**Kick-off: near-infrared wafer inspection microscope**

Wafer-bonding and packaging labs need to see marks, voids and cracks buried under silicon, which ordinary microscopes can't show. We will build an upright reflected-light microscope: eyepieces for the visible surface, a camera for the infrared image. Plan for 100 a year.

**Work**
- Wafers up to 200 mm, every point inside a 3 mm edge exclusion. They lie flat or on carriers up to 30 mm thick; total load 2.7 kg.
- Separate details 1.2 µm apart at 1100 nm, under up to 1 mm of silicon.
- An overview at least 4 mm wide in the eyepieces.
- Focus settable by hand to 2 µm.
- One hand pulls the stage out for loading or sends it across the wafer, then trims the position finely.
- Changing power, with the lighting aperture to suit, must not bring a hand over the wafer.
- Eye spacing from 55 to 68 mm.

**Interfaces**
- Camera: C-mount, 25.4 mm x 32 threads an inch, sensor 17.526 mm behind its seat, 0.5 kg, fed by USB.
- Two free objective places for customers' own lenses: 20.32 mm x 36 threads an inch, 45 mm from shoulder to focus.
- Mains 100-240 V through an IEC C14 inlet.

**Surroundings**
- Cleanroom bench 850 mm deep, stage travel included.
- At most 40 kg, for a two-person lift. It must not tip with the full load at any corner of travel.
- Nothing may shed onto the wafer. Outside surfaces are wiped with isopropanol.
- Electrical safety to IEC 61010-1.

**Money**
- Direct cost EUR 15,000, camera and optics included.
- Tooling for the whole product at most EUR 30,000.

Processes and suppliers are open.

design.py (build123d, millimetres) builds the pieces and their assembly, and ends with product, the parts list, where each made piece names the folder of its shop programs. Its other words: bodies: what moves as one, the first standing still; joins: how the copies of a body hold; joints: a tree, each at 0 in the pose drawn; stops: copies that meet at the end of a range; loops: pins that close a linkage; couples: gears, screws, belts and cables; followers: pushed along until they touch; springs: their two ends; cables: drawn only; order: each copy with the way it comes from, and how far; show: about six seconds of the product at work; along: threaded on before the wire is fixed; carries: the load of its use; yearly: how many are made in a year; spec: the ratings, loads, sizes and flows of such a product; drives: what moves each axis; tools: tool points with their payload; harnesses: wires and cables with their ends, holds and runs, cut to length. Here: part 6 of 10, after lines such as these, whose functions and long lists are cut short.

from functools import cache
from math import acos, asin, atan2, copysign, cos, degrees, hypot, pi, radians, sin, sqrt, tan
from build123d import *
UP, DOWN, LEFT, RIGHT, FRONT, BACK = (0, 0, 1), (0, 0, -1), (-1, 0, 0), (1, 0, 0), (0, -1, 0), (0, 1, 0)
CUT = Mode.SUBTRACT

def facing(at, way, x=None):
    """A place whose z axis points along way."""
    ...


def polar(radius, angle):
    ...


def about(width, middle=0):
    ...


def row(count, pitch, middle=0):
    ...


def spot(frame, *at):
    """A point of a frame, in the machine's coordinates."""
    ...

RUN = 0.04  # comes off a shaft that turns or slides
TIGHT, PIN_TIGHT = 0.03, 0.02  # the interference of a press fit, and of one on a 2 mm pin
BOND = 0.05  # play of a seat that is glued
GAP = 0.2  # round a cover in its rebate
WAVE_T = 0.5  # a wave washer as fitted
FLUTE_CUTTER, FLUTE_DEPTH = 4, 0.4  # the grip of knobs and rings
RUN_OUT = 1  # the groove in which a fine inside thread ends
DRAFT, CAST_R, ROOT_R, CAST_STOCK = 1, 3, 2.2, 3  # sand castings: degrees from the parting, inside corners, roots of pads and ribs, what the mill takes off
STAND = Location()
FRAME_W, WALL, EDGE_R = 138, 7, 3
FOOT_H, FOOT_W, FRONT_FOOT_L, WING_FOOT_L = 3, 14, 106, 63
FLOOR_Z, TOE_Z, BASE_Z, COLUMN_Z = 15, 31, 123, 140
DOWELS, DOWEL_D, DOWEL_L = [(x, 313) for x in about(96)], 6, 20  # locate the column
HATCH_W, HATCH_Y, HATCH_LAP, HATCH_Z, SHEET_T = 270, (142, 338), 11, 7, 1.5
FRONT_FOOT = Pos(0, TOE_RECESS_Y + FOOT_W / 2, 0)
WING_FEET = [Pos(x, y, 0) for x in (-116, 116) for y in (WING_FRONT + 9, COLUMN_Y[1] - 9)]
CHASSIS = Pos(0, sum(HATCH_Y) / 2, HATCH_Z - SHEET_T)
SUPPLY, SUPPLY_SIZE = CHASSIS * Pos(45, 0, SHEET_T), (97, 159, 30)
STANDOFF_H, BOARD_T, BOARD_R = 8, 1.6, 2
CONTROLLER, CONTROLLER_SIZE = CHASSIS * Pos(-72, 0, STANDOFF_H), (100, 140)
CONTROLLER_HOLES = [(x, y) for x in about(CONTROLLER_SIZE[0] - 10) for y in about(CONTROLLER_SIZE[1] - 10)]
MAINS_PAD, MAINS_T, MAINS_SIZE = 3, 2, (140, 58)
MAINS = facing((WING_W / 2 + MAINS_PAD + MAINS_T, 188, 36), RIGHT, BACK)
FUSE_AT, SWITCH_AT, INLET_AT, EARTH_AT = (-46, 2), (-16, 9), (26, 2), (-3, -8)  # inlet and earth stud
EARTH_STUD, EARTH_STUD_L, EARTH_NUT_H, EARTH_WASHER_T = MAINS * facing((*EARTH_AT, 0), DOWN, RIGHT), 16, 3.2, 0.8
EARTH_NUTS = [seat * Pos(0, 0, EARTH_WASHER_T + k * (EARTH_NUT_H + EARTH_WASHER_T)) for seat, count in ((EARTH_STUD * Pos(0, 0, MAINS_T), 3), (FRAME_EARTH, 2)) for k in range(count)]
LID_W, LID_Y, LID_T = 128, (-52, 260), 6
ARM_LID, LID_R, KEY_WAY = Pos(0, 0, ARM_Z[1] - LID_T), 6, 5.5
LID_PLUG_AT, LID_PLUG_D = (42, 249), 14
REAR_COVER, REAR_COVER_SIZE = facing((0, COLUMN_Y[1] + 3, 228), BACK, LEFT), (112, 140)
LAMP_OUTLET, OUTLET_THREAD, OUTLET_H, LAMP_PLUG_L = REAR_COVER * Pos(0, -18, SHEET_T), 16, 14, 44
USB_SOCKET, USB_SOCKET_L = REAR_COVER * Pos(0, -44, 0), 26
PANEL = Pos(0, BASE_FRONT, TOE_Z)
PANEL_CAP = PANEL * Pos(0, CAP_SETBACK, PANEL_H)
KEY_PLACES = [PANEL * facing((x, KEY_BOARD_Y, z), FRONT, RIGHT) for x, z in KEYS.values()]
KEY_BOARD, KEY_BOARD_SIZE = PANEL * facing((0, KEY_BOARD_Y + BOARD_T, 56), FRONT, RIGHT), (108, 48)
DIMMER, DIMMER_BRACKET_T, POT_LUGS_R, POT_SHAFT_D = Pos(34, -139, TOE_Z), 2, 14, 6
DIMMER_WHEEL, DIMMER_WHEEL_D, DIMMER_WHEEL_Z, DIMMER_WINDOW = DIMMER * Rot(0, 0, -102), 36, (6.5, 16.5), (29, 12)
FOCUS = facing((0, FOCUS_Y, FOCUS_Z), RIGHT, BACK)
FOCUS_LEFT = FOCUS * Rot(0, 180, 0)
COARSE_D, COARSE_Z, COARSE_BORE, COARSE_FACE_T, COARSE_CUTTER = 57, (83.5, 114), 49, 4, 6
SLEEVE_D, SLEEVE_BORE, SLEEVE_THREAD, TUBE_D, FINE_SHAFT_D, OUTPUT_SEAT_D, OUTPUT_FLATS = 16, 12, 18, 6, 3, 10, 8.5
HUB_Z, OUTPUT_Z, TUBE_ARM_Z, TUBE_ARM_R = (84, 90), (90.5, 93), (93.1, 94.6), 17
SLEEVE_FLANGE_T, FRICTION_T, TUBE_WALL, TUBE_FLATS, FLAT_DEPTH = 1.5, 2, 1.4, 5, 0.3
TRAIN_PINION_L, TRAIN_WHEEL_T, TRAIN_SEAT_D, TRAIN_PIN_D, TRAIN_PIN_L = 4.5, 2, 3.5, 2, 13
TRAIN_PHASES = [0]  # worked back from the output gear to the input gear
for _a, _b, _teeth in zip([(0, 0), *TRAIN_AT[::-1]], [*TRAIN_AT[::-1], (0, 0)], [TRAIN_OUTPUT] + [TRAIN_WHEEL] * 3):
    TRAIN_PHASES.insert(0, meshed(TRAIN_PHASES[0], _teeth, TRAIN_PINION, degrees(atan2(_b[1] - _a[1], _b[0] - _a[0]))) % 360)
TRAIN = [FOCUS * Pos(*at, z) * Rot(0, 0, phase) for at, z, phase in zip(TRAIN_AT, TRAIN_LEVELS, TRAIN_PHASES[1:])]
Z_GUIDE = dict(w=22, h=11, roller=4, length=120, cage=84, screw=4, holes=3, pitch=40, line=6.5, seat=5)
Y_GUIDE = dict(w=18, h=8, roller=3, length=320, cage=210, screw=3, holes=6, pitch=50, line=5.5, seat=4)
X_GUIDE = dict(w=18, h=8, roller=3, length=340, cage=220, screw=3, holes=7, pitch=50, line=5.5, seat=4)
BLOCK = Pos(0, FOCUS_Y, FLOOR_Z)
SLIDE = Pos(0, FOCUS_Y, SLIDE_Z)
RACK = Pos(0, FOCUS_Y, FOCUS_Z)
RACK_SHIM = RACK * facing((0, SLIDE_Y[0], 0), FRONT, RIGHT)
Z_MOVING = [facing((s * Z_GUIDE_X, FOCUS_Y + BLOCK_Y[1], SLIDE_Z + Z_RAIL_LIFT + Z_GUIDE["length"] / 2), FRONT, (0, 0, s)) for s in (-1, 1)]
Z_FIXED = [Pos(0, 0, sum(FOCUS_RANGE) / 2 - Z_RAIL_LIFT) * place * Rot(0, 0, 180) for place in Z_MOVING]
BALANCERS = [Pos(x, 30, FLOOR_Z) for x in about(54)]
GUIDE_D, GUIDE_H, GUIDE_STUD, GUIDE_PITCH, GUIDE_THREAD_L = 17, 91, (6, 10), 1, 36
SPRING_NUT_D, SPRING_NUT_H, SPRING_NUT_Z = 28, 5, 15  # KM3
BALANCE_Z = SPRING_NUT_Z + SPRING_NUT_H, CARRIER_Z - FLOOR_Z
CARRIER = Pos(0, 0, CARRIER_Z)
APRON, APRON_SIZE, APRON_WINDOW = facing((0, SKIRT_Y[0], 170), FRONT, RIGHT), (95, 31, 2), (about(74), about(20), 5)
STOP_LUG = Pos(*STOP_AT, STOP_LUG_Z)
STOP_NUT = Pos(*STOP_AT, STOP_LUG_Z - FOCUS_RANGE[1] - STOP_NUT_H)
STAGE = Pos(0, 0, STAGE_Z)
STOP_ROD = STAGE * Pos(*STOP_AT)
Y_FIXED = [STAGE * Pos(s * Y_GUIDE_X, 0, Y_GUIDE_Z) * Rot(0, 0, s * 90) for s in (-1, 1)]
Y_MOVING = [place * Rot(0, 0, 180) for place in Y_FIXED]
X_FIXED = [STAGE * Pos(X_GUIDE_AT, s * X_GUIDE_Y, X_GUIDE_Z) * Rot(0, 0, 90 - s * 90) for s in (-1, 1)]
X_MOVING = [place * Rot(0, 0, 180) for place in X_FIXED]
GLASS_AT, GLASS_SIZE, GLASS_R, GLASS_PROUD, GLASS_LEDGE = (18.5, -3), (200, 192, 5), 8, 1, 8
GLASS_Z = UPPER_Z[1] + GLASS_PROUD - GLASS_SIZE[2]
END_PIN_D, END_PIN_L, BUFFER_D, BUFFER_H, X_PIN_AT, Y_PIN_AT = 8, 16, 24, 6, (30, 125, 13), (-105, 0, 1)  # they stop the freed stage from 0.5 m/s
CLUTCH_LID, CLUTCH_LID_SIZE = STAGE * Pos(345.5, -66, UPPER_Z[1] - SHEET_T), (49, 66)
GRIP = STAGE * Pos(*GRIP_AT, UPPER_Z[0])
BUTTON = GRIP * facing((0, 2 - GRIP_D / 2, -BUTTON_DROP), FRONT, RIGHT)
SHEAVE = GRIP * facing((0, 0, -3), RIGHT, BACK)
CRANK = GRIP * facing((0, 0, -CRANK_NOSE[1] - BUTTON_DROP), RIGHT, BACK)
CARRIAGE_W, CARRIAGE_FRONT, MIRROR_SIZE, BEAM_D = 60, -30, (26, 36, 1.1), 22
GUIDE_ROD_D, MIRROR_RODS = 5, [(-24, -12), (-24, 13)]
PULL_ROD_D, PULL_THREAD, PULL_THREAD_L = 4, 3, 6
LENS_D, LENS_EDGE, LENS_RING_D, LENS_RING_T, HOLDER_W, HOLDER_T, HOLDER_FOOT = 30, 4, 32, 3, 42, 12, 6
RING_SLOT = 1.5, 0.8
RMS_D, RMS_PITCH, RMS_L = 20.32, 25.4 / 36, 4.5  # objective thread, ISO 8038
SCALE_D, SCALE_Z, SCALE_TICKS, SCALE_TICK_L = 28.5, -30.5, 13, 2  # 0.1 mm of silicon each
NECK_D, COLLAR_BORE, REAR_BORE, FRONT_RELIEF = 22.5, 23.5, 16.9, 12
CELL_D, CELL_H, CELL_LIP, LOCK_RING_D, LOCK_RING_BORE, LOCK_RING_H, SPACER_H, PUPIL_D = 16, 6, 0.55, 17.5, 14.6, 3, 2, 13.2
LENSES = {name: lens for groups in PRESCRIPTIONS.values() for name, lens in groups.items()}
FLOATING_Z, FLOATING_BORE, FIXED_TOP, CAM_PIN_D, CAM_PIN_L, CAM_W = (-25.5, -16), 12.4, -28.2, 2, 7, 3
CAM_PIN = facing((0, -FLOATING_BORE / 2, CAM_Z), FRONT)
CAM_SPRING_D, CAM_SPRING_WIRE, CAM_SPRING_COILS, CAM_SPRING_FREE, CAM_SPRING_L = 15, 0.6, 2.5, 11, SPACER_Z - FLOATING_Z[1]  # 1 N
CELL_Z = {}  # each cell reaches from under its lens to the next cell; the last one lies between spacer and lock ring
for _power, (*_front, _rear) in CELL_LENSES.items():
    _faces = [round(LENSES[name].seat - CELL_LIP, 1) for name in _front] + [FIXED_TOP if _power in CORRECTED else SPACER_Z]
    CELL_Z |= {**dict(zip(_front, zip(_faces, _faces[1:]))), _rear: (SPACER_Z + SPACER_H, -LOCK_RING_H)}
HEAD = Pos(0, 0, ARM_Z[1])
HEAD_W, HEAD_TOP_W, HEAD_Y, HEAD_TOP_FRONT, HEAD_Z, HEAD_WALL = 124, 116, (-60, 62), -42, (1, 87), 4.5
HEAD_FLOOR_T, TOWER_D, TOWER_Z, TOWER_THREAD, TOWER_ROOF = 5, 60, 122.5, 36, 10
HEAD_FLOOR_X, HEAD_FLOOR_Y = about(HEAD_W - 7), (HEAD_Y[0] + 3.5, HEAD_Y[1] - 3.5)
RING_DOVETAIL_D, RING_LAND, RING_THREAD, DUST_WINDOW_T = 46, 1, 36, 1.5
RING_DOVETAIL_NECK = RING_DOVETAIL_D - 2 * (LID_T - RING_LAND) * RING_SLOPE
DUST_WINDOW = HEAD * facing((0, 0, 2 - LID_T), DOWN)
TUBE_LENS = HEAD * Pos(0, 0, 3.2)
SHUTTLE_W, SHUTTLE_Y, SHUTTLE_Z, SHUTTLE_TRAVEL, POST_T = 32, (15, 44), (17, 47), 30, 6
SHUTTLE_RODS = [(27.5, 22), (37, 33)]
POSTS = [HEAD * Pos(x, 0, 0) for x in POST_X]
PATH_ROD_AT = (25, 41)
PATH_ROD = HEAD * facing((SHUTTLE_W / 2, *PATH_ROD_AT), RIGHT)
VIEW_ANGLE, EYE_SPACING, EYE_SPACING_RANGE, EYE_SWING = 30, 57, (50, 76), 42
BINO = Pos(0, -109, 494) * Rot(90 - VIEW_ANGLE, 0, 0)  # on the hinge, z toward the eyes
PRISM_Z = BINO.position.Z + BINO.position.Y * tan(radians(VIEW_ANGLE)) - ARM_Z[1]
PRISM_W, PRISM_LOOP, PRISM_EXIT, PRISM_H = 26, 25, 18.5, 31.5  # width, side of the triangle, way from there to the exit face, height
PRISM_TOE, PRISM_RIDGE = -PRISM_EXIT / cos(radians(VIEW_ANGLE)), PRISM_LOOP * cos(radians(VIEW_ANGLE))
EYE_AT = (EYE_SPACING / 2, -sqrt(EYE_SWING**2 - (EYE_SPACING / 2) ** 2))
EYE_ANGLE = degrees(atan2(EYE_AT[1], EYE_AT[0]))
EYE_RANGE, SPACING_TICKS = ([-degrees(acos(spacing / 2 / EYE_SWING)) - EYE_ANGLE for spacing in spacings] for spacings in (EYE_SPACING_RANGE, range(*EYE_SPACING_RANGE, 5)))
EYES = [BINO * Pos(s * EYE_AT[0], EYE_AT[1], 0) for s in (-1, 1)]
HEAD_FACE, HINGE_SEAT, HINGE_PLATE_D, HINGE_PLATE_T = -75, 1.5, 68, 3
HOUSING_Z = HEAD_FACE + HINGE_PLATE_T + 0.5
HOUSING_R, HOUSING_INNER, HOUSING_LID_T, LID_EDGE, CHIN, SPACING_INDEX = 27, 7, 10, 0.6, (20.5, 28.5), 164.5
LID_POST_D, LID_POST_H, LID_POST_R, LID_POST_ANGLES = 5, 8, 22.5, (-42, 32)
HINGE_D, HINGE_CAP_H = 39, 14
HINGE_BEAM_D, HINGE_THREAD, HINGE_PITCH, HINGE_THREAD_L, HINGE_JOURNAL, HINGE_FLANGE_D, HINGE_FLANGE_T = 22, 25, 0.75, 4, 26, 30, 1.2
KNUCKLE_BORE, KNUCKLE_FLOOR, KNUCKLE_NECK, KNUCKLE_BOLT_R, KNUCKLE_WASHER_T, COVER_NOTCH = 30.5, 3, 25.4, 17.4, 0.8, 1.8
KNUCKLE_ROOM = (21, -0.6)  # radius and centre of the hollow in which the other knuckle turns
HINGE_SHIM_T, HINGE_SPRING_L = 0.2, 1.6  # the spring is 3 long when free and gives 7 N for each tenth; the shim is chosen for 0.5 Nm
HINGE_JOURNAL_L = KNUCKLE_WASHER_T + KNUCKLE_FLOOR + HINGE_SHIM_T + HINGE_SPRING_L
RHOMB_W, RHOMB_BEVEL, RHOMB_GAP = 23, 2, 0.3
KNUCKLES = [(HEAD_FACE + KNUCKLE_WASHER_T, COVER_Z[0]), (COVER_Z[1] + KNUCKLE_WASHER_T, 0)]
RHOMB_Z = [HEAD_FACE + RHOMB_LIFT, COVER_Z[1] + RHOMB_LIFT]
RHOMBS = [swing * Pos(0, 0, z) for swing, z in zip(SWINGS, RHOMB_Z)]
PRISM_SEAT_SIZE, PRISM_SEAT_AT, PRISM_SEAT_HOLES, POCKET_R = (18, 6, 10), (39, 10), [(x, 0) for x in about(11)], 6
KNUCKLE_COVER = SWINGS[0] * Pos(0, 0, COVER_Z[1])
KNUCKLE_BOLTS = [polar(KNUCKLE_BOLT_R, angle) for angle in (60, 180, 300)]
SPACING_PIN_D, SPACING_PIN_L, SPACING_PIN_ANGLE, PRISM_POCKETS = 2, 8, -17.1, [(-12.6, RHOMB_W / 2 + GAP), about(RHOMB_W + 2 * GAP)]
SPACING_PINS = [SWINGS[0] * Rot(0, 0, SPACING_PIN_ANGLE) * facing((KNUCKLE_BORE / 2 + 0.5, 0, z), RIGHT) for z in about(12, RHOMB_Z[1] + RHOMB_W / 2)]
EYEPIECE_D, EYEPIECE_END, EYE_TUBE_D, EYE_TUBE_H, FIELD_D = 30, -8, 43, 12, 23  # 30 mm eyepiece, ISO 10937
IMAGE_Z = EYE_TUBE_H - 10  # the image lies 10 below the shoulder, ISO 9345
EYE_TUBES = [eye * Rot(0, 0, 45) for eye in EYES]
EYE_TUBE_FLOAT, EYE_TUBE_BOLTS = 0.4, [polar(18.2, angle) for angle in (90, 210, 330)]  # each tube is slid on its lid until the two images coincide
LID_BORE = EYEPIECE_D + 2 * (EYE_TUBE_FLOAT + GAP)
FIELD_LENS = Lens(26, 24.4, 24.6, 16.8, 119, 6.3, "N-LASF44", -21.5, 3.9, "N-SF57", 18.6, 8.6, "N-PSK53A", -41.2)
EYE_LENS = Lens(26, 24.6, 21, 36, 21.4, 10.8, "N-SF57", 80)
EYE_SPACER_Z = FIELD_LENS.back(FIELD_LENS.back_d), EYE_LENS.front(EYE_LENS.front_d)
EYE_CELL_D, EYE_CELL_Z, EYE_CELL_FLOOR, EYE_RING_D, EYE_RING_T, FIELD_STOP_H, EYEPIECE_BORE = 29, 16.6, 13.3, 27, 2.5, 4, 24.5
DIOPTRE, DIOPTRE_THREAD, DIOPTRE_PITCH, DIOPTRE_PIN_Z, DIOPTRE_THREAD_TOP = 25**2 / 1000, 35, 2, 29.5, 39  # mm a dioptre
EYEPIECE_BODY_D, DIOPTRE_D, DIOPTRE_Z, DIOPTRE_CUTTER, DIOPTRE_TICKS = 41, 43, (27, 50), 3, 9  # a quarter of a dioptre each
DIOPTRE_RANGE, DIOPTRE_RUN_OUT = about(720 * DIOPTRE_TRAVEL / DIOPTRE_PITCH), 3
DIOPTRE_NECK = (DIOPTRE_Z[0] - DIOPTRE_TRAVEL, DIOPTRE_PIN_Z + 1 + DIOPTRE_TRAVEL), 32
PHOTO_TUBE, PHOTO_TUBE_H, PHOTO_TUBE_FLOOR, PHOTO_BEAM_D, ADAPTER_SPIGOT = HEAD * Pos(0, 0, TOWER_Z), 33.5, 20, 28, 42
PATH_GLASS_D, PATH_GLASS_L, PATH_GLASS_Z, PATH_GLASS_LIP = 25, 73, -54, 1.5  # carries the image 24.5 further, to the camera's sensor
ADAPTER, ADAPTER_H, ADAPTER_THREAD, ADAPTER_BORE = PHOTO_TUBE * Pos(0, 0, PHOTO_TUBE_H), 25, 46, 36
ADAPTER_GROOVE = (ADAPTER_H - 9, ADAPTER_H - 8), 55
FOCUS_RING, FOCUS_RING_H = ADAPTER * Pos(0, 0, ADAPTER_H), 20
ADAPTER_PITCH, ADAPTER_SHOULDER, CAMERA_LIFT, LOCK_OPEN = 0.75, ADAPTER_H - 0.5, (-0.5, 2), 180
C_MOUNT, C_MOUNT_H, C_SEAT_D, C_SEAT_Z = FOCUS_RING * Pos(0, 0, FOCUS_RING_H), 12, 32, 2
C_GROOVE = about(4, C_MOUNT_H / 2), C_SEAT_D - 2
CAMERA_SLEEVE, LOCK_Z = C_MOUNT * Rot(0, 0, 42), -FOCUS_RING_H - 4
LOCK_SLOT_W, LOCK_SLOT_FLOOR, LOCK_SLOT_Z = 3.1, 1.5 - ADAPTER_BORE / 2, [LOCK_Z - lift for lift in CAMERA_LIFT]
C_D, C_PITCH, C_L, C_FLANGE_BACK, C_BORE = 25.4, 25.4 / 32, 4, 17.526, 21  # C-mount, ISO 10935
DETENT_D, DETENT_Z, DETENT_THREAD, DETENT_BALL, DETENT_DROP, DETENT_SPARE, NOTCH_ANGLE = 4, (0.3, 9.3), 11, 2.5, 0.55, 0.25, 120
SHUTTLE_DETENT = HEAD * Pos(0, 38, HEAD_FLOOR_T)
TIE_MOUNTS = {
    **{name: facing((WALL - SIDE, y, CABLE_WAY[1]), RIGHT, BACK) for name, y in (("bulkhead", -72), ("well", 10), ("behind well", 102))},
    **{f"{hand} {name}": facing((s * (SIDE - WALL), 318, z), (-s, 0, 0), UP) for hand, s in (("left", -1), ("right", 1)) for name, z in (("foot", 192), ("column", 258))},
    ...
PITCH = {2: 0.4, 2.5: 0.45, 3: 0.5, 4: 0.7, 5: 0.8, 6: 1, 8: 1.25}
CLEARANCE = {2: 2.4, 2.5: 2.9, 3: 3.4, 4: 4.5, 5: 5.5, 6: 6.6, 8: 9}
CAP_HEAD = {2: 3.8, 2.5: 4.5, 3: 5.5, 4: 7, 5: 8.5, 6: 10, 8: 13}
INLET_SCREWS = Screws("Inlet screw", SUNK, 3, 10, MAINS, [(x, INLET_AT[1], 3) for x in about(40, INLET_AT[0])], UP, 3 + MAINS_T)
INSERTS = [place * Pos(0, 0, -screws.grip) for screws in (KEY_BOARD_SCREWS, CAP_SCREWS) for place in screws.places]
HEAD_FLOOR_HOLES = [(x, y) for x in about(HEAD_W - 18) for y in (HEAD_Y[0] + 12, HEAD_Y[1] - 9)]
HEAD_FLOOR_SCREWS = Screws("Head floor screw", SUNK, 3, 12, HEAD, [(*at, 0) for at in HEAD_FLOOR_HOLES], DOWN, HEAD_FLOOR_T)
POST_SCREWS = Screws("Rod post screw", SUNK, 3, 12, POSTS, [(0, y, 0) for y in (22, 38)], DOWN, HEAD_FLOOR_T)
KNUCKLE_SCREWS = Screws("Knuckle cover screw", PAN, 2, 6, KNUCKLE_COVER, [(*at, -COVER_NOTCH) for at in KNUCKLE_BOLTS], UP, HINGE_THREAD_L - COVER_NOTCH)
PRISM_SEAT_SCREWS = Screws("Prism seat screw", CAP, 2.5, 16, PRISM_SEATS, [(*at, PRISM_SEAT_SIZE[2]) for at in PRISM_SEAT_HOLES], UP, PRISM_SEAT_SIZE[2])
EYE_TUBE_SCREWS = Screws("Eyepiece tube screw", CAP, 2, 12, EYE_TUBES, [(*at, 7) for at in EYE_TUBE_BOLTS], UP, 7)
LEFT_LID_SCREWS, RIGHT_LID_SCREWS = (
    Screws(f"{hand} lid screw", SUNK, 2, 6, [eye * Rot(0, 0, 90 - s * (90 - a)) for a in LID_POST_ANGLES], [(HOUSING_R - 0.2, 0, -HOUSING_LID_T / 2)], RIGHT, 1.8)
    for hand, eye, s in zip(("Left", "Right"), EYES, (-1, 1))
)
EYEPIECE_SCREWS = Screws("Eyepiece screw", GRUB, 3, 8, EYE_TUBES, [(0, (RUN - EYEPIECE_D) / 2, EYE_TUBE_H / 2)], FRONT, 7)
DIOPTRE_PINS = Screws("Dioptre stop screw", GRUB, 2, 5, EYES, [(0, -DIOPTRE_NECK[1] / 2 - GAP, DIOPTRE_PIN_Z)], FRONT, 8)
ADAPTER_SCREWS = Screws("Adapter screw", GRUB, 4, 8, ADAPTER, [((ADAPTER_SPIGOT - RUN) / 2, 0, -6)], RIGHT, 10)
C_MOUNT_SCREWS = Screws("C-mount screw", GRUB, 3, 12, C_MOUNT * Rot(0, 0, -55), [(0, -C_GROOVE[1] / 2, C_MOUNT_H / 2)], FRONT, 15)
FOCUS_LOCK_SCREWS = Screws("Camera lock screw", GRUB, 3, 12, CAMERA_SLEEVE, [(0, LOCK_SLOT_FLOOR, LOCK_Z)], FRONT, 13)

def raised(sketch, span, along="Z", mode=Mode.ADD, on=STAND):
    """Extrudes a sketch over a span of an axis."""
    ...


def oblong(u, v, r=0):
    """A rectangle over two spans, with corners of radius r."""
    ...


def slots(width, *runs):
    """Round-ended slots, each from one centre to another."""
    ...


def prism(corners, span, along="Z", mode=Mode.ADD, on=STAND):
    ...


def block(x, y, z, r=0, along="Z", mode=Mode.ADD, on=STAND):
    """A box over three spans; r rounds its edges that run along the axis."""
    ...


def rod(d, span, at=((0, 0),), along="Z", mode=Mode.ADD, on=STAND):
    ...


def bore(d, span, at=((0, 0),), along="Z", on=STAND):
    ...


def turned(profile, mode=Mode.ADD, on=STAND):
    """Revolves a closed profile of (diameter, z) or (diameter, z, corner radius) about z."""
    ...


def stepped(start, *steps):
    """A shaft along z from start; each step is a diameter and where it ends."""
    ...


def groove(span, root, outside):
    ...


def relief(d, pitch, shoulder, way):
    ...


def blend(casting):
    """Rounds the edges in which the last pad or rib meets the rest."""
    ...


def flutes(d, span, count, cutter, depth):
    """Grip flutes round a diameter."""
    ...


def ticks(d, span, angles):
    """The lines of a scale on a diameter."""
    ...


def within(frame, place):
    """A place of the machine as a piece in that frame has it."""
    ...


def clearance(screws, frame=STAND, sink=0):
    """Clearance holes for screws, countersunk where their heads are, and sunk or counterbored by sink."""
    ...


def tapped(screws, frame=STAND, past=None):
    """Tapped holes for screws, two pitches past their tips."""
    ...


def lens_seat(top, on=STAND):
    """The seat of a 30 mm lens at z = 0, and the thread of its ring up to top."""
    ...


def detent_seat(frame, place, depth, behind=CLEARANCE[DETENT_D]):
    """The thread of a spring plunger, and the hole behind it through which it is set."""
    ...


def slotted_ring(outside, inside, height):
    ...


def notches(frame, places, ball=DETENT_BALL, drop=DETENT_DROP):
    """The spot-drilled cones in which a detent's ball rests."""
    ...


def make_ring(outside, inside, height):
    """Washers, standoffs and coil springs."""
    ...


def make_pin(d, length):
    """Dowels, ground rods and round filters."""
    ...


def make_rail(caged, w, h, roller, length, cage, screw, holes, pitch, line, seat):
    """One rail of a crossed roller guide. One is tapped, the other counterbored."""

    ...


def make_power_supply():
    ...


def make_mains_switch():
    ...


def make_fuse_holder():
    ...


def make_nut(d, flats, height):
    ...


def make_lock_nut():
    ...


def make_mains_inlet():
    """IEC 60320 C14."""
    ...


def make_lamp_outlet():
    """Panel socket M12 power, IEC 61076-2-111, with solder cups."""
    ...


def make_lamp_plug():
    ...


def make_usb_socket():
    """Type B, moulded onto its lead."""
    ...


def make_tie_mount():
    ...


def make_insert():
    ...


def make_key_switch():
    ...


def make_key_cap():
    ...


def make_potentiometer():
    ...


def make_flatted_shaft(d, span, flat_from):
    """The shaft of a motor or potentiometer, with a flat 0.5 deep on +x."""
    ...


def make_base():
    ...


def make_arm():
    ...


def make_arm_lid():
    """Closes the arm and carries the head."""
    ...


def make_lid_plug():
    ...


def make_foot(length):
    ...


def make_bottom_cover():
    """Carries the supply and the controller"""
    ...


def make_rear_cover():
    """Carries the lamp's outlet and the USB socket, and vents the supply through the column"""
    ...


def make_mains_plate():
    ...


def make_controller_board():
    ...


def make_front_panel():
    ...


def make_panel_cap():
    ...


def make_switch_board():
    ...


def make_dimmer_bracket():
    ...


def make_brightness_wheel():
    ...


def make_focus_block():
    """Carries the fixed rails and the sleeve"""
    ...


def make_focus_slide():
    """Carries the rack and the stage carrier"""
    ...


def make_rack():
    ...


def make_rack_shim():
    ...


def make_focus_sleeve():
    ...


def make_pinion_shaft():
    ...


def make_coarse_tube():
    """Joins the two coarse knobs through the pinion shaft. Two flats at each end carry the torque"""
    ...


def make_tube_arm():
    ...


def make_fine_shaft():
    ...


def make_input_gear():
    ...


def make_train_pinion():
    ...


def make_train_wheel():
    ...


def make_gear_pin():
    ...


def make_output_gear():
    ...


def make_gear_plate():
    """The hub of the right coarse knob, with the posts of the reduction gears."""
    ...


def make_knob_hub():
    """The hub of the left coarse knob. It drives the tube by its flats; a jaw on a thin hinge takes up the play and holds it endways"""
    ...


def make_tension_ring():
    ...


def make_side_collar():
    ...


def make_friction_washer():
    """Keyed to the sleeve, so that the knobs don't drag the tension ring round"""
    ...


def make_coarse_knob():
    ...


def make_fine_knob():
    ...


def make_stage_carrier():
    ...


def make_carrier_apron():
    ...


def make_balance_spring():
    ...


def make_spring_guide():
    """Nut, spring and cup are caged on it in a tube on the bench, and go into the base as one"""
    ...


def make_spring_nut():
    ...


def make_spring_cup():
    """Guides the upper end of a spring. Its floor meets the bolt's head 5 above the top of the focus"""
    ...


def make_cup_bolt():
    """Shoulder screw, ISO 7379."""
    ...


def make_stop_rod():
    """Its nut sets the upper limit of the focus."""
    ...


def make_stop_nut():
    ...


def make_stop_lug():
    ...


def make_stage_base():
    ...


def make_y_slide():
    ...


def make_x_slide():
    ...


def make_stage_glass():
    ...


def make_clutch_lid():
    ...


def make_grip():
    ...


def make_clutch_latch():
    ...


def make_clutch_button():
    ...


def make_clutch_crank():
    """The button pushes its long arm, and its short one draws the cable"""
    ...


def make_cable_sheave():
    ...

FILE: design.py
@cache
def make_floating_cell():
    lens = LENSES["Correction lens 20x"]  # that of the 50x has the same diameter and seat
    with BuildPart() as part:
        rod(CELL_D - RUN / 2, FLOATING_Z)
        bore(FLOATING_BORE, FLOATING_Z)
        bore(lens.d + BOND, (FLOATING_Z[0], lens.back(FLOATING_BORE)))
        bore(CAM_PIN_D + BOND, (-1, CAM_PIN_L), on=CAM_PIN)
    return part.part


def make_cam_spring():
    return make_ring(CAM_SPRING_D, CAM_SPRING_D - 2 * CAM_SPRING_WIRE, CAM_SPRING_L)


def make_cell_spacer():
    return make_ring(REAR_BORE - RUN, PUPIL_D, SPACER_H)


def make_lens_cell(name):
    """Its lens rests on the lip, and is centred there while the cement is soft."""
    lens, span = LENSES[name], CELL_Z[name]
    with BuildPart() as part:
        rod(CELL_D - RUN / 2, span)
        bore(lens.front_d, span)
        bore(lens.d + BOND, (lens.seat, span[1]))
    return part.part


@cache
def make_lock_ring():
    with BuildPart() as part:
        slotted_ring(LOCK_RING_D, LOCK_RING_BORE, LOCK_RING_H)
    return part.part


@cache
def make_seat_plug():
    with BuildPart() as part:
        turned([(0, -3), (24, -3, 1), (24, 0), (RMS_D, 0), (RMS_D, RMS_L), (0, RMS_L)])
        relief(RMS_D, RMS_PITCH, 0, 1)
    return part.part


# ---------------------------------------------------------------- head


def head_body(inset):
    """The tapering body with the face that the binocular stands on; with an inset, the room inside it."""
    low, high = HEAD_Z[0] - CAST_STOCK, HEAD_Z[1] - inset
    with BuildPart() as part:
        (front, back), foot, top = HEAD_Y, HEAD_W / 2 - inset, HEAD_TOP_W / 2 - inset
        prism([(-foot, low), (foot, low), (top, high, 10 - inset), (-top, high, 10 - inset)], HEAD_Y, "Y")
        prism([(front + inset, low), (back - inset, low), (back - 2 - inset, high), (HEAD_TOP_FRONT + inset, high)], about(HEAD_W), "X", Mode.INTERSECT)
        block(about(200), about(200), (HEAD_FACE + HINGE_SEAT - 1.8 * inset, 0), mode=CUT, on=within(HEAD, BINO))
        fillet(part.edges().filter_by(Axis.X).group_by(Axis.Z)[1], 10)
        fillet([e for e in part.edges() if e.center().Z > low + 1 and abs(e.tangent_at().Y) < 0.99 and (abs(e.center().X) > 1 or e.center().Z > high - 1)], EDGE_R)
    return part.part


def head_floor_plan(play):
    return oblong(*((a - play, b + play) for a, b in (HEAD_FLOOR_X, HEAD_FLOOR_Y)), 5)


@cache
def head_outside():
    """The shell as it leaves the sand, with stock on its rim and its tower."""
    foot, top = HEAD_Z[1] - 15, TOWER_Z + CAST_STOCK
    with BuildPart() as part:
        add(head_body(0))
        turned([(0, foot), (TOWER_D + 2, foot), (TOWER_D, top), (0, top)])  # draft
        blend(part)
    return part.part


@cache
def head_room():
    """What the core leaves hollow"""
    tower, roof = TOWER_D - 2 * HEAD_WALL - 1, TOWER_Z - TOWER_ROOF
    with BuildPart() as room:
        add(head_body(HEAD_WALL))
        for x, y in HEAD_FLOOR_HOLES:
            block(about(30, x + copysign(9, x)), about(30, y + copysign(9, y)), (-CAST_STOCK, 17), 6, mode=CUT)
            fillet([e for e in room.edges(Select.NEW) if e.center().Z > 0], ROOT_R)
        turned([(0, 50), (tower, 50), (tower, roof, CAST_R), (0, roof)])
    return room.part


def make_head_shell():
    with BuildPart() as part:
        add(head_outside())
        add(head_room(), mode=CUT)
        block(about(200), about(200), (HEAD_Z[0], TOWER_Z), mode=Mode.INTERSECT)
        raised(head_floor_plan(GAP), (0, HEAD_FLOOR_T), mode=CUT)
        bore(TOWER_THREAD, (TOWER_Z - TOWER_ROOF, TOWER_Z))
        bore(HINGE_THREAD, (HEAD_FACE - 12, HEAD_FACE), on=within(HEAD, BINO))
        bore(HINGE_PLATE_D + 1, (HEAD_FACE, 0), on=within(HEAD, BINO))
        bore(PULL_ROD_D + 0.5, (0, HEAD_W), [PATH_ROD_AT], "X")
        tapped(HEAD_FLOOR_SCREWS, HEAD)
    return part.part


def make_head_floor():
    with BuildPart() as part:
        raised(head_floor_plan(0), (0, HEAD_FLOOR_T))
        bore(RING_THREAD, (0, HEAD_FLOOR_T))
        notches(HEAD, [Pos(x, 0, 0) * SHUTTLE_DETENT for x in (0, SHUTTLE_TRAVEL)])
        clearance(HEAD_FLOOR_SCREWS, HEAD)
        clearance(POST_SCREWS, HEAD)
    return part.part


def make_head_dovetail():
    """Ring dovetail and cell of the tube lens"""
    seat = within(HEAD, TUBE_LENS)
    top = seat.position.Z + LENS_EDGE + LENS_RING_T + 1
    with BuildPart() as part:
        turned([(0, -LID_T), (RING_DOVETAIL_D - RUN, -LID_T), (RING_DOVETAIL_D - RUN, RING_LAND - LID_T), (RING_DOVETAIL_NECK - RUN, 0), (0, 0)])
        stepped(0, (RING_THREAD, HEAD_FLOOR_T), (RING_THREAD - 1.2, top))
        relief(RING_THREAD, 0.75, 0, 1)
        bore(LENS_D + 0.1, (0, LID_T), on=within(HEAD, DUST_WINDOW))
        bore(LENS_D - 2.5, (-LID_T, top))
        lens_seat(10, seat)
    return part.part


@cache
def make_rod_post():
    with BuildPart() as part:
        block(about(POST_T), (17, 43), (HEAD_FLOOR_T, 38))
        bore(GUIDE_ROD_D + BOND, about(POST_T), SHUTTLE_RODS, "X")
        tapped(POST_SCREWS, POSTS[0])
    return part.part

def make_prism_shuttle():
    """Pushed in, its prism sends all light to the eyepieces; pulled out, all goes to the camera"""
    shelf, apex = (SHUTTLE_Z[0], PRISM_Z), PRISM_RIDGE + 3
    with BuildPart() as part:
        block(about(SHUTTLE_W), SHUTTLE_Y, SHUTTLE_Z)
        block(about(SHUTTLE_W), (-20, SHUTTLE_Y[0]), shelf)
        prism([(-apex, 0), (apex, 0), (0, apex, 4)], (PRISM_Z, SHUTTLE_Z[1]), mode=CUT)  # clears the roof
        raised(slots(PRISM_W - 5, ((0, -20), (0, 9))), (PRISM_Z - 0.5, PRISM_Z), mode=CUT)  # the sole reflects, and is cemented at its margins only
        rod(10, (HEAD_FLOOR_T + DETENT_Z[0], SHUTTLE_Z[0]), [spot(SHUTTLE_DETENT)[:2]])
        detent_seat(HEAD, SHUTTLE_DETENT, SHUTTLE_Z[1], DETENT_D - PITCH[DETENT_D])
        bore(BEAM_D, shelf)
        bore(GUIDE_ROD_D + 0.05, about(SHUTTLE_W), SHUTTLE_RODS, "X")
        bore(PULL_THREAD, (-PULL_THREAD_L - 1, 0), on=within(HEAD, PATH_ROD))
    return part.part


@cache
def make_hinge_tube():
    """A knuckle turns on it, under the wave spring that its flange presses"""
    top = HINGE_JOURNAL_L + HINGE_FLANGE_T
    with BuildPart() as part:
        stepped(-HINGE_THREAD_L, (HINGE_THREAD, 0), (HINGE_JOURNAL - RUN, HINGE_JOURNAL_L), (HINGE_FLANGE_D, top))
        relief(HINGE_THREAD, HINGE_PITCH, 0, -1)
        bore(HINGE_BEAM_D, (-HINGE_THREAD_L, top))
        block(about(HINGE_FLANGE_D), about(RING_SLOT[0]), (top - RING_SLOT[1], top), mode=CUT)
    return part.part


def make_hinge_plate():
    """The left knuckle bears on the floor of its recess, and it closes the gap between the housings."""
    with BuildPart() as part:
        add(make_ring(HINGE_PLATE_D, HINGE_JOURNAL + 0.1, HINGE_PLATE_T))
        bore(HINGE_D + GAP, (KNUCKLE_WASHER_T, HINGE_PLATE_T))
    return part.part


def make_hinge_shim():
    """Sets the force of a hinge's spring, and keeps its crests off the aluminium"""
    return make_ring(HINGE_FLANGE_D + GAP, HINGE_JOURNAL + GAP, HINGE_SHIM_T)


def make_knuckle_cover():
    """Closes the left knuckle over its prism, and carries the right one's hinge tube"""
    with BuildPart() as part:
        rod(HINGE_D, (-HINGE_THREAD_L, 0))
        bore(HINGE_THREAD, (-HINGE_THREAD_L, 0))
        raised(slots(2 * KNUCKLE_SCREWS.d + 1, *[((x, y), (2 * x, 2 * y)) for x, y in KNUCKLE_BOLTS]), (-COVER_NOTCH, 0), mode=CUT)
        clearance(KNUCKLE_SCREWS, KNUCKLE_COVER)
    return part.part


def make_knuckle_washer():
    """The right knuckle bears on it"""
    return make_ring(HINGE_D, HINGE_JOURNAL + 0.1, KNUCKLE_WASHER_T)


@cache
def make_prism_seat():
    length, w, h = PRISM_SEAT_SIZE
    with BuildPart() as part:
        block(about(length), about(w), (0, h))
        bore(CLEARANCE[PRISM_SEAT_SCREWS.d], (0, h), PRISM_SEAT_HOLES)
    return part.part


def make_hinge_cap():
    """Closes the right knuckle. Its scale gives the spacing of the eyepieces, read against the edge of the left lid."""
    with BuildPart() as part:
        turned([(0, -HOUSING_LID_T), (KNUCKLE_BORE - BOND, -HOUSING_LID_T), (KNUCKLE_BORE - BOND, 0), (HINGE_D, 0), (HINGE_D, HINGE_CAP_H, 1.5), (0, HINGE_CAP_H)])
        ticks(HINGE_D, (0, 2 * SCALE_TICK_L), [SPACING_INDEX - 2 * swing for swing in SPACING_TICKS])
    return part.part


def housing_plan(side, hollow=None):
    """Round the eyepiece, square toward its twin, and hollow (radius and centre) where it hugs the hinge, or else with its knuckle."""
    ex, ey = EYE_AT
    crest = polar(HOUSING_R, 38)
    with BuildSketch() as sketch:
        with BuildLine():
            ThreePointArc((ex, ey - HOUSING_R), (ex + HOUSING_R, ey), (ex + crest[0], ey + crest[1]))
            shoulder = PolarLine((ex + crest[0], ey + crest[1]), 14, 128)
            Polyline(shoulder @ 1, (HOUSING_INNER, 10), (HOUSING_INNER, ey - HOUSING_R), (ex, ey - HOUSING_R))
        make_face()
        fillet(sketch.vertices().sort_by_distance(shoulder @ 1)[0], 25)
        fillet(sketch.vertices().sort_by_distance((HOUSING_INNER, ey - HOUSING_R, 0))[0], 4)
        add(Rot(0, 0, EYE_ANGLE) * oblong((0, EYE_SWING), about(KNUCKLE_NECK)))
        fillet(sketch.vertices().sort_by_distance((HOUSING_INNER, -KNUCKLE_NECK, 0))[0], 8)
        if hollow:
            with Locations((0, hollow[1])):
                Circle(hollow[0], mode=CUT)
            add(Rot(0, 0, -EYE_RANGE[0]) * oblong((-HINGE_D, GAP), (-HINGE_D, 0)), mode=CUT)  # clears its twin at the least spacing
        else:
            Circle(HINGE_D / 2)
            fillet([v for v in sketch.vertices() if v.Y and abs(hypot(v.X, v.Y) - HINGE_D / 2) < 0.01], 8)
        if side < 0:
            mirror(about=Plane.YZ, mode=Mode.REPLACE)
    return sketch.sketch


def lid_posts(side):
    return [(side * (EYE_AT[0] + x), EYE_AT[1] + y) for x, y in (polar(LID_POST_R, angle) for angle in LID_POST_ANGLES)]


def make_eyepiece_housing(side):
    """The left one has the knuckle next to the head."""
    k = side > 0
    rhomb, eye = within(BINO, RHOMBS[k]), [(side * EYE_AT[0], EYE_AT[1])]
    knuckle, chin = KNUCKLES[k], EYE_AT[1] - HOUSING_R - 1
    with BuildPart() as part:
        raised(housing_plan(side, KNUCKLE_ROOM), (HOUSING_Z, -HOUSING_LID_T))
        rod(LID_POST_D - 0.1, (-HOUSING_LID_T, LID_POST_H - HOUSING_LID_T - 0.5), lid_posts(side))
        raised(housing_plan(side), (max(knuckle[0], HOUSING_Z), min(knuckle[1], -HOUSING_LID_T)))
        rod(HINGE_D, knuckle)
        prism([(chin, HOUSING_Z + CHIN[1]), (chin, HOUSING_Z), (chin + CHIN[0], HOUSING_Z)], about(4 * HOUSING_R + 20), "X", CUT)
        # Bearing, and rooms for the hinge tube's flange and the prism
        bore(HINGE_JOURNAL, knuckle)
        bore(KNUCKLE_BORE, (knuckle[0] + KNUCKLE_FLOOR, 0))
        bore(32, (RHOMB_Z[k] + RHOMB_W / 2, 0), eye)
        block((0, EYE_SWING + POCKET_R), PRISM_POCKETS[k], (0, -RHOMB_Z[k]), POCKET_R, mode=CUT, on=rhomb)
        ledge = about(PRISM_SEAT_SIZE[0] + 2 * POCKET_R, PRISM_SEAT_AT[0]), sorted((0, side * (RHOMB_W / 2 + PRISM_SEAT_SIZE[1])))
        block(*ledge, (PRISM_SEAT_AT[1], -RHOMB_Z[k]), POCKET_R, mode=CUT, on=rhomb)
        tapped(PRISM_SEAT_SCREWS, BINO)
        if k:
            for pin in SPACING_PINS:
                bore(SPACING_PIN_D - PIN_TIGHT, (-1, SPACING_PIN_L), on=within(BINO, pin))
        else:
            tapped(KNUCKLE_SCREWS, BINO)
        tapped((LEFT_LID_SCREWS, RIGHT_LID_SCREWS)[k], BINO, past=1.5)
    return part.part


def make_housing_lid(side):
    with BuildPart() as part:
        raised(housing_plan(side, (HINGE_D / 2 + GAP, 0)), (-HOUSING_LID_T, 0))
        bore(LID_BORE, (-HOUSING_LID_T, 0), [(side * EYE_AT[0], EYE_AT[1])])
        chamfer(part.faces().filter_by(Axis.Z).edges(), LID_EDGE)
        bore(LID_POST_D, (-HOUSING_LID_T, LID_POST_H - HOUSING_LID_T), lid_posts(side))
        tapped(EYE_TUBE_SCREWS, BINO)
        clearance((LEFT_LID_SCREWS, RIGHT_LID_SCREWS)[side > 0], BINO, sink=0.5)
    return part.part


@cache
def make_eyepiece_tube():
    """The eyepiece covers the heads of its three screws, whose holes are wide enough to centre it"""
    d, grip, play = EYE_TUBE_SCREWS.d, EYE_TUBE_SCREWS.grip, 2 * EYE_TUBE_FLOAT
    with BuildPart() as part:
        turned([(EYEPIECE_D, 0), (EYE_TUBE_D, 0), (EYE_TUBE_D, EYE_TUBE_H, 0.6), (EYEPIECE_D, EYE_TUBE_H)])
        bore(d + play, (0, grip), EYE_TUBE_BOLTS)
        bore(CAP_HEAD[d] + play, (grip, EYE_TUBE_H), EYE_TUBE_BOLTS)
        tapped(EYEPIECE_SCREWS, EYE_TUBES[0])
    return part.part


@cache
def make_eyepiece_barrel():
    low, neck, top = EYEPIECE_END, DIOPTRE_NECK[0][0], DIOPTRE_THREAD_TOP
    with BuildPart() as part:
        turned([(0, low), (EYEPIECE_D - RUN, low), (EYEPIECE_D - RUN, EYE_TUBE_H), (EYEPIECE_BODY_D, EYE_TUBE_H, 1), (EYEPIECE_BODY_D, neck, 1), (0, neck)])
        rod(DIOPTRE_THREAD, (neck, top))
        ticks(EYEPIECE_BODY_D, (neck - 2 * SCALE_TICK_L, neck), [90])
        groove(*DIOPTRE_NECK, DIOPTRE_THREAD)  # the stop screw runs in it
        bore(EYEPIECE_BORE, (low, top))
        bore(EYE_CELL_D, (EYE_CELL_FLOOR, top))
        bore(EYE_RING_D, (low, IMAGE_Z))
    return part.part


@cache
def make_eyepiece_cell():
    """Slides in the barrel. It is bonded into the dioptre ring with the scale at zero and the field stop sharp"""
    span = EYE_CELL_Z, DIOPTRE_Z[1]
    with BuildPart() as part:
        rod(EYE_CELL_D - RUN, span)
        bore(FIELD_LENS.front_d, span)
        bore(FIELD_LENS.d + BOND, (FIELD_LENS.seat, span[1]))
        bore(EYE_RING_D, (EYE_LENS.rim - GAP - RUN_OUT, span[1]))
    return part.part


def make_eyepiece_spacer():
    return make_ring(EYE_LENS.d, EYE_LENS.front_d, EYE_SPACER_Z[1] - EYE_SPACER_Z[0])


@cache
def make_eyepiece_ring():
    with BuildPart() as part:
        slotted_ring(EYE_RING_D, FIELD_D + 0.5, EYE_RING_T)
    return part.part


@cache
def make_field_stop():
    """Screwed in from below; its sharp edge bounds the image"""
    with BuildPart() as part:
        slotted_ring(EYE_RING_D, FIELD_D, FIELD_STOP_H)
        turned([(0, 0.5), (FIELD_D, 0.5), (FIELD_D + 1, FIELD_STOP_H), (0, FIELD_STOP_H)], CUT)
    return part.part


@cache
def make_dioptre_ring():
    low, high = DIOPTRE_Z
    with BuildPart() as part:
        turned([(0, low), (DIOPTRE_D, low, 1), (DIOPTRE_D, high - 8), (38, high - 8), (38, high), (0, high)])
        flutes(DIOPTRE_D, (low + 5, high - 8), 36, DIOPTRE_CUTTER, FLUTE_DEPTH)
        ticks(DIOPTRE_D, (low, low + 2 * SCALE_TICK_L), row(DIOPTRE_TICKS, 360 * DIOPTRE / DIOPTRE_PITCH / 4, 90))
        bore(DIOPTRE_THREAD, (low, DIOPTRE_THREAD_TOP + GAP + DIOPTRE_RUN_OUT))
        bore(EYE_CELL_D, DIOPTRE_Z)
        tapped(DIOPTRE_PINS, EYES[0])
    return part.part


def make_photo_tube():
    with BuildPart() as part:
        turned([(0, -8), (TOWER_THREAD, -8), (TOWER_THREAD, 0), (TOWER_D, 0, 0.6), (TOWER_D, PHOTO_TUBE_H, 0.8), (0, PHOTO_TUBE_H)])
        relief(TOWER_THREAD, 1, 0, -1)
        rod(PATH_GLASS_D + 5, (PATH_GLASS_Z - PATH_GLASS_LIP, -8))  # holds the path glass
        bore(PATH_GLASS_D - 2, (PATH_GLASS_Z - PATH_GLASS_LIP, PHOTO_TUBE_H))
        bore(PATH_GLASS_D + GAP, (PATH_GLASS_Z, PHOTO_TUBE_H))
        bore(ADAPTER_SPIGOT, (PHOTO_TUBE_FLOOR, PHOTO_TUBE_H))
        tapped(ADAPTER_SCREWS, PHOTO_TUBE)
    return part.part


def make_camera_adapter():
    step = ADAPTER_GROOVE[0][0]
    with BuildPart() as part:
        turned([(0, -12), (ADAPTER_SPIGOT - RUN, -12), (ADAPTER_SPIGOT - RUN, 0), (59, 0, 0.8), (59, step), (0, step)])
        stepped(step, (57.5, ADAPTER_SHOULDER), (ADAPTER_THREAD, ADAPTER_H + FOCUS_RING_H - 4))
        groove(*ADAPTER_GROOVE, 59)
        relief(ADAPTER_THREAD, ADAPTER_PITCH, ADAPTER_SHOULDER, 1)
        bore(ADAPTER_BORE, (-12, ADAPTER_H + FOCUS_RING_H))
        tapped(FOCUS_LOCK_SCREWS, ADAPTER)
    return part.part


def make_camera_focus_ring():
    """Lifts the C-mount until the camera is parfocal with the eyepieces."""
    with BuildPart() as part:
        turned([(ADAPTER_THREAD, 0), (59, 0, 1), (59, FOCUS_RING_H, 1), (ADAPTER_THREAD, FOCUS_RING_H)])
        flutes(59, (0, FOCUS_RING_H), 72, FLUTE_CUTTER, FLUTE_DEPTH / 2)
    return part.part


def make_camera_sleeve():
    """The lock screw stands in its slot, so that the camera neither turns nor lifts out while it is focused"""
    end = -FOCUS_RING_H - 12
    with BuildPart() as part:
        turned([(0, end), (ADAPTER_BORE - RUN, end), (ADAPTER_BORE - RUN, 0), (58, 0, 0.6), (58, C_MOUNT_H, 0.8), (0, C_MOUNT_H)])
        bore(PHOTO_BEAM_D, (end, C_MOUNT_H))
        bore(C_SEAT_D, (C_SEAT_Z, C_MOUNT_H))
        raised(slots(LOCK_SLOT_W, [(0, z) for z in LOCK_SLOT_Z]), (-ADAPTER_BORE / 2, LOCK_SLOT_FLOOR), "Y", CUT)
        tapped(C_MOUNT_SCREWS, CAMERA_SLEEVE)
    return part.part


def make_c_mount():
    """Turns in its sleeve to square the camera with the stage, and is locked by a screw in its groove."""
    with BuildPart() as part:
        stepped(C_SEAT_Z, (C_SEAT_D - RUN, C_MOUNT_H), (C_D, C_MOUNT_H + C_L))
        groove(*C_GROOVE, C_SEAT_D)
        relief(C_D, C_PITCH, C_MOUNT_H, 1)
        bore(C_BORE, (0, C_MOUNT_H + C_L))
    return part.part


# ---------------------------------------------------------------- assembly

if __name__ == "__main__":
    assembly = Compound(children=[
        STAND * make_base(),  # Base-1
        STAND * make_arm(),  # Arm-1
        *[Pos(*at, COLUMN_Z - DOWEL_L / 2) * make_pin(DOWEL_D, DOWEL_L) for at in DOWELS],  # Column dowel
        ARM_LID * make_arm_lid(),  # Arm lid-1
        ARM_LID * Pos(*LID_PLUG_AT, LID_T) * make_lid_plug(),  # Lid plug-1
        FRONT_FOOT * make_foot(FRONT_FOOT_L),  # Front foot-1
        *[place * make_foot(WING_FOOT_L) for place in WING_FEET],  # Rear foot
        CHASSIS * make_bottom_cover(),  # Bottom cover-1
        REAR_COVER * make_rear_cover(),  # Rear cover-1
        SUPPLY * make_power_supply(),  # Power supply-1
        CONTROLLER * make_controller_board(),  # Controller board-1
        *[CONTROLLER * Pos(*at, -STANDOFF_H) * make_ring(4.2, 3, STANDOFF_H) for at in CONTROLLER_HOLES],  # Standoff
        MAINS * make_mains_plate(),  # Mains plate-1
        MAINS * Pos(*SWITCH_AT) * make_mains_switch(),  # Mains switch-1
        MAINS * Pos(*FUSE_AT) * make_fuse_holder(),  # Fuse holder-1
        MAINS * Pos(*FUSE_AT, -MAINS_T - 3) * make_nut(12, 16, 3),  # Fuse holder nut-1
        MAINS * Pos(*INLET_AT) * make_mains_inlet(),  # Mains inlet-1
        *[place * facing((0, 0, -INLET_SCREWS.grip), DOWN) * make_lock_nut() for place in INLET_SCREWS.places],  # Inlet nut
        EARTH_STUD * make_pin(4, EARTH_STUD_L),  # Earth stud-1
        *[place * Pos(0, 0, -EARTH_WASHER_T) * make_ring(8, 4.3, EARTH_WASHER_T) for place in EARTH_NUTS],  # Earth washer
        *[place * make_nut(4, 7, EARTH_NUT_H) for place in EARTH_NUTS],  # Earth nut
        LAMP_OUTLET * make_lamp_outlet(),  # Lamp outlet-1
        LAMP_OUTLET * Pos(0, 0, -SHEET_T - 3) * make_nut(OUTLET_THREAD, 19, 3),  # Lamp outlet nut-1
        LAMP_OUTLET * Pos(0, 0, OUTLET_H) * make_lamp_plug(),  # Lamp plug-1
        USB_SOCKET * make_usb_socket(),  # USB socket-1
        *[place * make_tie_mount() for place in TIE_MOUNTS.values()],  # Tie mount
        PANEL * make_front_panel(),  # Front panel-1
        PANEL_CAP * make_panel_cap(),  # Panel cap-1
        *[place * make_insert() for place in INSERTS],  # Insert
        KEY_BOARD * make_switch_board(),  # Switch board-1
        *[place * make_key_switch() for place in KEY_PLACES],  # Key switch
        *[place * make_key_cap() for place in KEY_PLACES],  # Key cap
        DIMMER * make_dimmer_bracket(),  # Dimmer bracket-1
        DIMMER * make_potentiometer(),  # Potentiometer-1
        DIMMER_WHEEL * make_flatted_shaft(POT_SHAFT_D, (-5, DIMMER_WHEEL_Z[1]), DIMMER_WHEEL_Z[0]),  # Potentiometer shaft-1
        DIMMER * Pos(0, 0, DIMMER_BRACKET_T) * make_nut(7, 10, 2),  # Potentiometer nut-1
        DIMMER_WHEEL * make_brightness_wheel(),  # Brightness wheel-1
        BLOCK * make_focus_block(),  # Focus block-1
        SLIDE * make_focus_slide(),  # Focus slide-1
        *[place * make_rail(False, **Z_GUIDE) for place in Z_FIXED],  # Z rail
        *[place * make_rail(True, **Z_GUIDE) for place in Z_MOVING],  # Z caged rail
        RACK * make_rack(),  # Rack-1
        RACK_SHIM * make_rack_shim(),  # Rack shim-1
        FOCUS * make_focus_sleeve(),  # Focus sleeve-1
        FOCUS * make_pinion_shaft(),  # Pinion shaft-1
        FOCUS * make_coarse_tube(),  # Coarse tube-1
        FOCUS * make_tube_arm(),  # Tube arm-1
        FOCUS * make_fine_shaft(),  # Fine shaft-1
        FOCUS * Rot(0, 0, TRAIN_PHASES[0]) * make_input_gear(),  # Input gear-1
        *[place * make_train_pinion() for place in TRAIN],  # Train pinion
        *[place * Pos(0, 0, TRAIN_PINION_L) * make_train_wheel() for place in TRAIN],  # Train wheel
        *[place * Pos(0, 0, TRAIN_PINION_L + TRAIN_WHEEL_T + 0.05) * make_gear_pin() for place in TRAIN],  # Gear pin
        FOCUS * Pos(0, 0, OUTPUT_Z[0]) * make_output_gear(),  # Output gear-1
        FOCUS * make_gear_plate(),  # Gear plate-1
        FOCUS_LEFT * make_knob_hub(),  # Knob hub-1
        FOCUS * make_tension_ring(),  # Tension ring-1
        FOCUS * Pos(0, 0, HUB_Z[0] - FRICTION_T) * make_friction_washer(),  # Friction washer-1
        FOCUS * Pos(0, 0, HUB_Z[0] - FRICTION_T - WAVE_T) * make_ring(30, SLEEVE_THREAD + 0.4, WAVE_T),  # Tension spring washer-1
        FOCUS_LEFT * make_side_collar(),  # Side collar-1
        *[side * make_coarse_knob() for side in (FOCUS_LEFT, FOCUS)],  # Coarse knob
        *[side * make_fine_knob() for side in (FOCUS_LEFT, FOCUS)],  # Fine knob
        *[side * Pos(0, 0, COARSE_Z[1]) * make_ring(7, 3.2, WAVE_T) for side in (FOCUS_LEFT, FOCUS)],  # Fine spring washer
        CARRIER * make_stage_carrier(),  # Stage carrier-1
        APRON * make_carrier_apron(),  # Carrier apron-1
        *[place * Pos(0, 0, BALANCE_Z[0]) * make_balance_spring() for place in BALANCERS],  # Balance spring
        *[place * make_spring_guide() for place in BALANCERS],  # Spring guide
        *[place * Pos(0, 0, SPRING_NUT_Z) * make_spring_nut() for place in BALANCERS],  # Spring nut
        *[place * Pos(0, 0, BALANCE_Z[1]) * make_spring_cup() for place in BALANCERS],  # Spring cup
        *[place * Pos(0, 0, GUIDE_H) * make_cup_bolt() for place in BALANCERS],  # Cup bolt
        STOP_ROD * make_stop_rod(),  # Stop rod-1
        STOP_NUT * make_stop_nut(),  # Stop nut-1
        STOP_LUG * make_stop_lug(),  # Stop lug-1
        STAGE * make_stage_base(),  # Stage base-1
        STAGE * make_y_slide(),  # Y slide-1
        STAGE * make_x_slide(),  # X slide-1
        *[place * make_rail(True, **Y_GUIDE) for place in Y_FIXED],  # Y caged rail
        *[place * make_rail(False, **Y_GUIDE) for place in Y_MOVING],  # Y rail

        *[place * make_rail(True, **X_GUIDE) for place in X_FIXED],  # X caged rail
        *[place * make_rail(False, **X_GUIDE) for place in X_MOVING],  # X rail
        *[STAGE * Pos(*at) * make_pin(END_PIN_D, END_PIN_L) for at in (Y_PIN_AT, X_PIN_AT)],  # End pin
        *[STAGE * Pos(*at) * Pos(0, 0, END_PIN_L - BUFFER_H) * make_ring(BUFFER_D, END_PIN_D - 2 * GAP, BUFFER_H) for at in (Y_PIN_AT, X_PIN_AT)],  # End buffer
        STAGE * Pos(*GLASS_AT, GLASS_Z) * make_stage_glass(),  # Stage glass-1
        CLUTCH_LID * make_clutch_lid(),  # Clutch lid-1
        GRIP * make_grip(),  # Grip-1
        BUTTON * make_clutch_latch(),  # Clutch latch-1
        BUTTON * make_clutch_button(),  # Clutch button-1
        SHEAVE * make_cable_sheave(),  # Cable sheave-1
        CRANK * make_clutch_crank(),  # Clutch crank-1
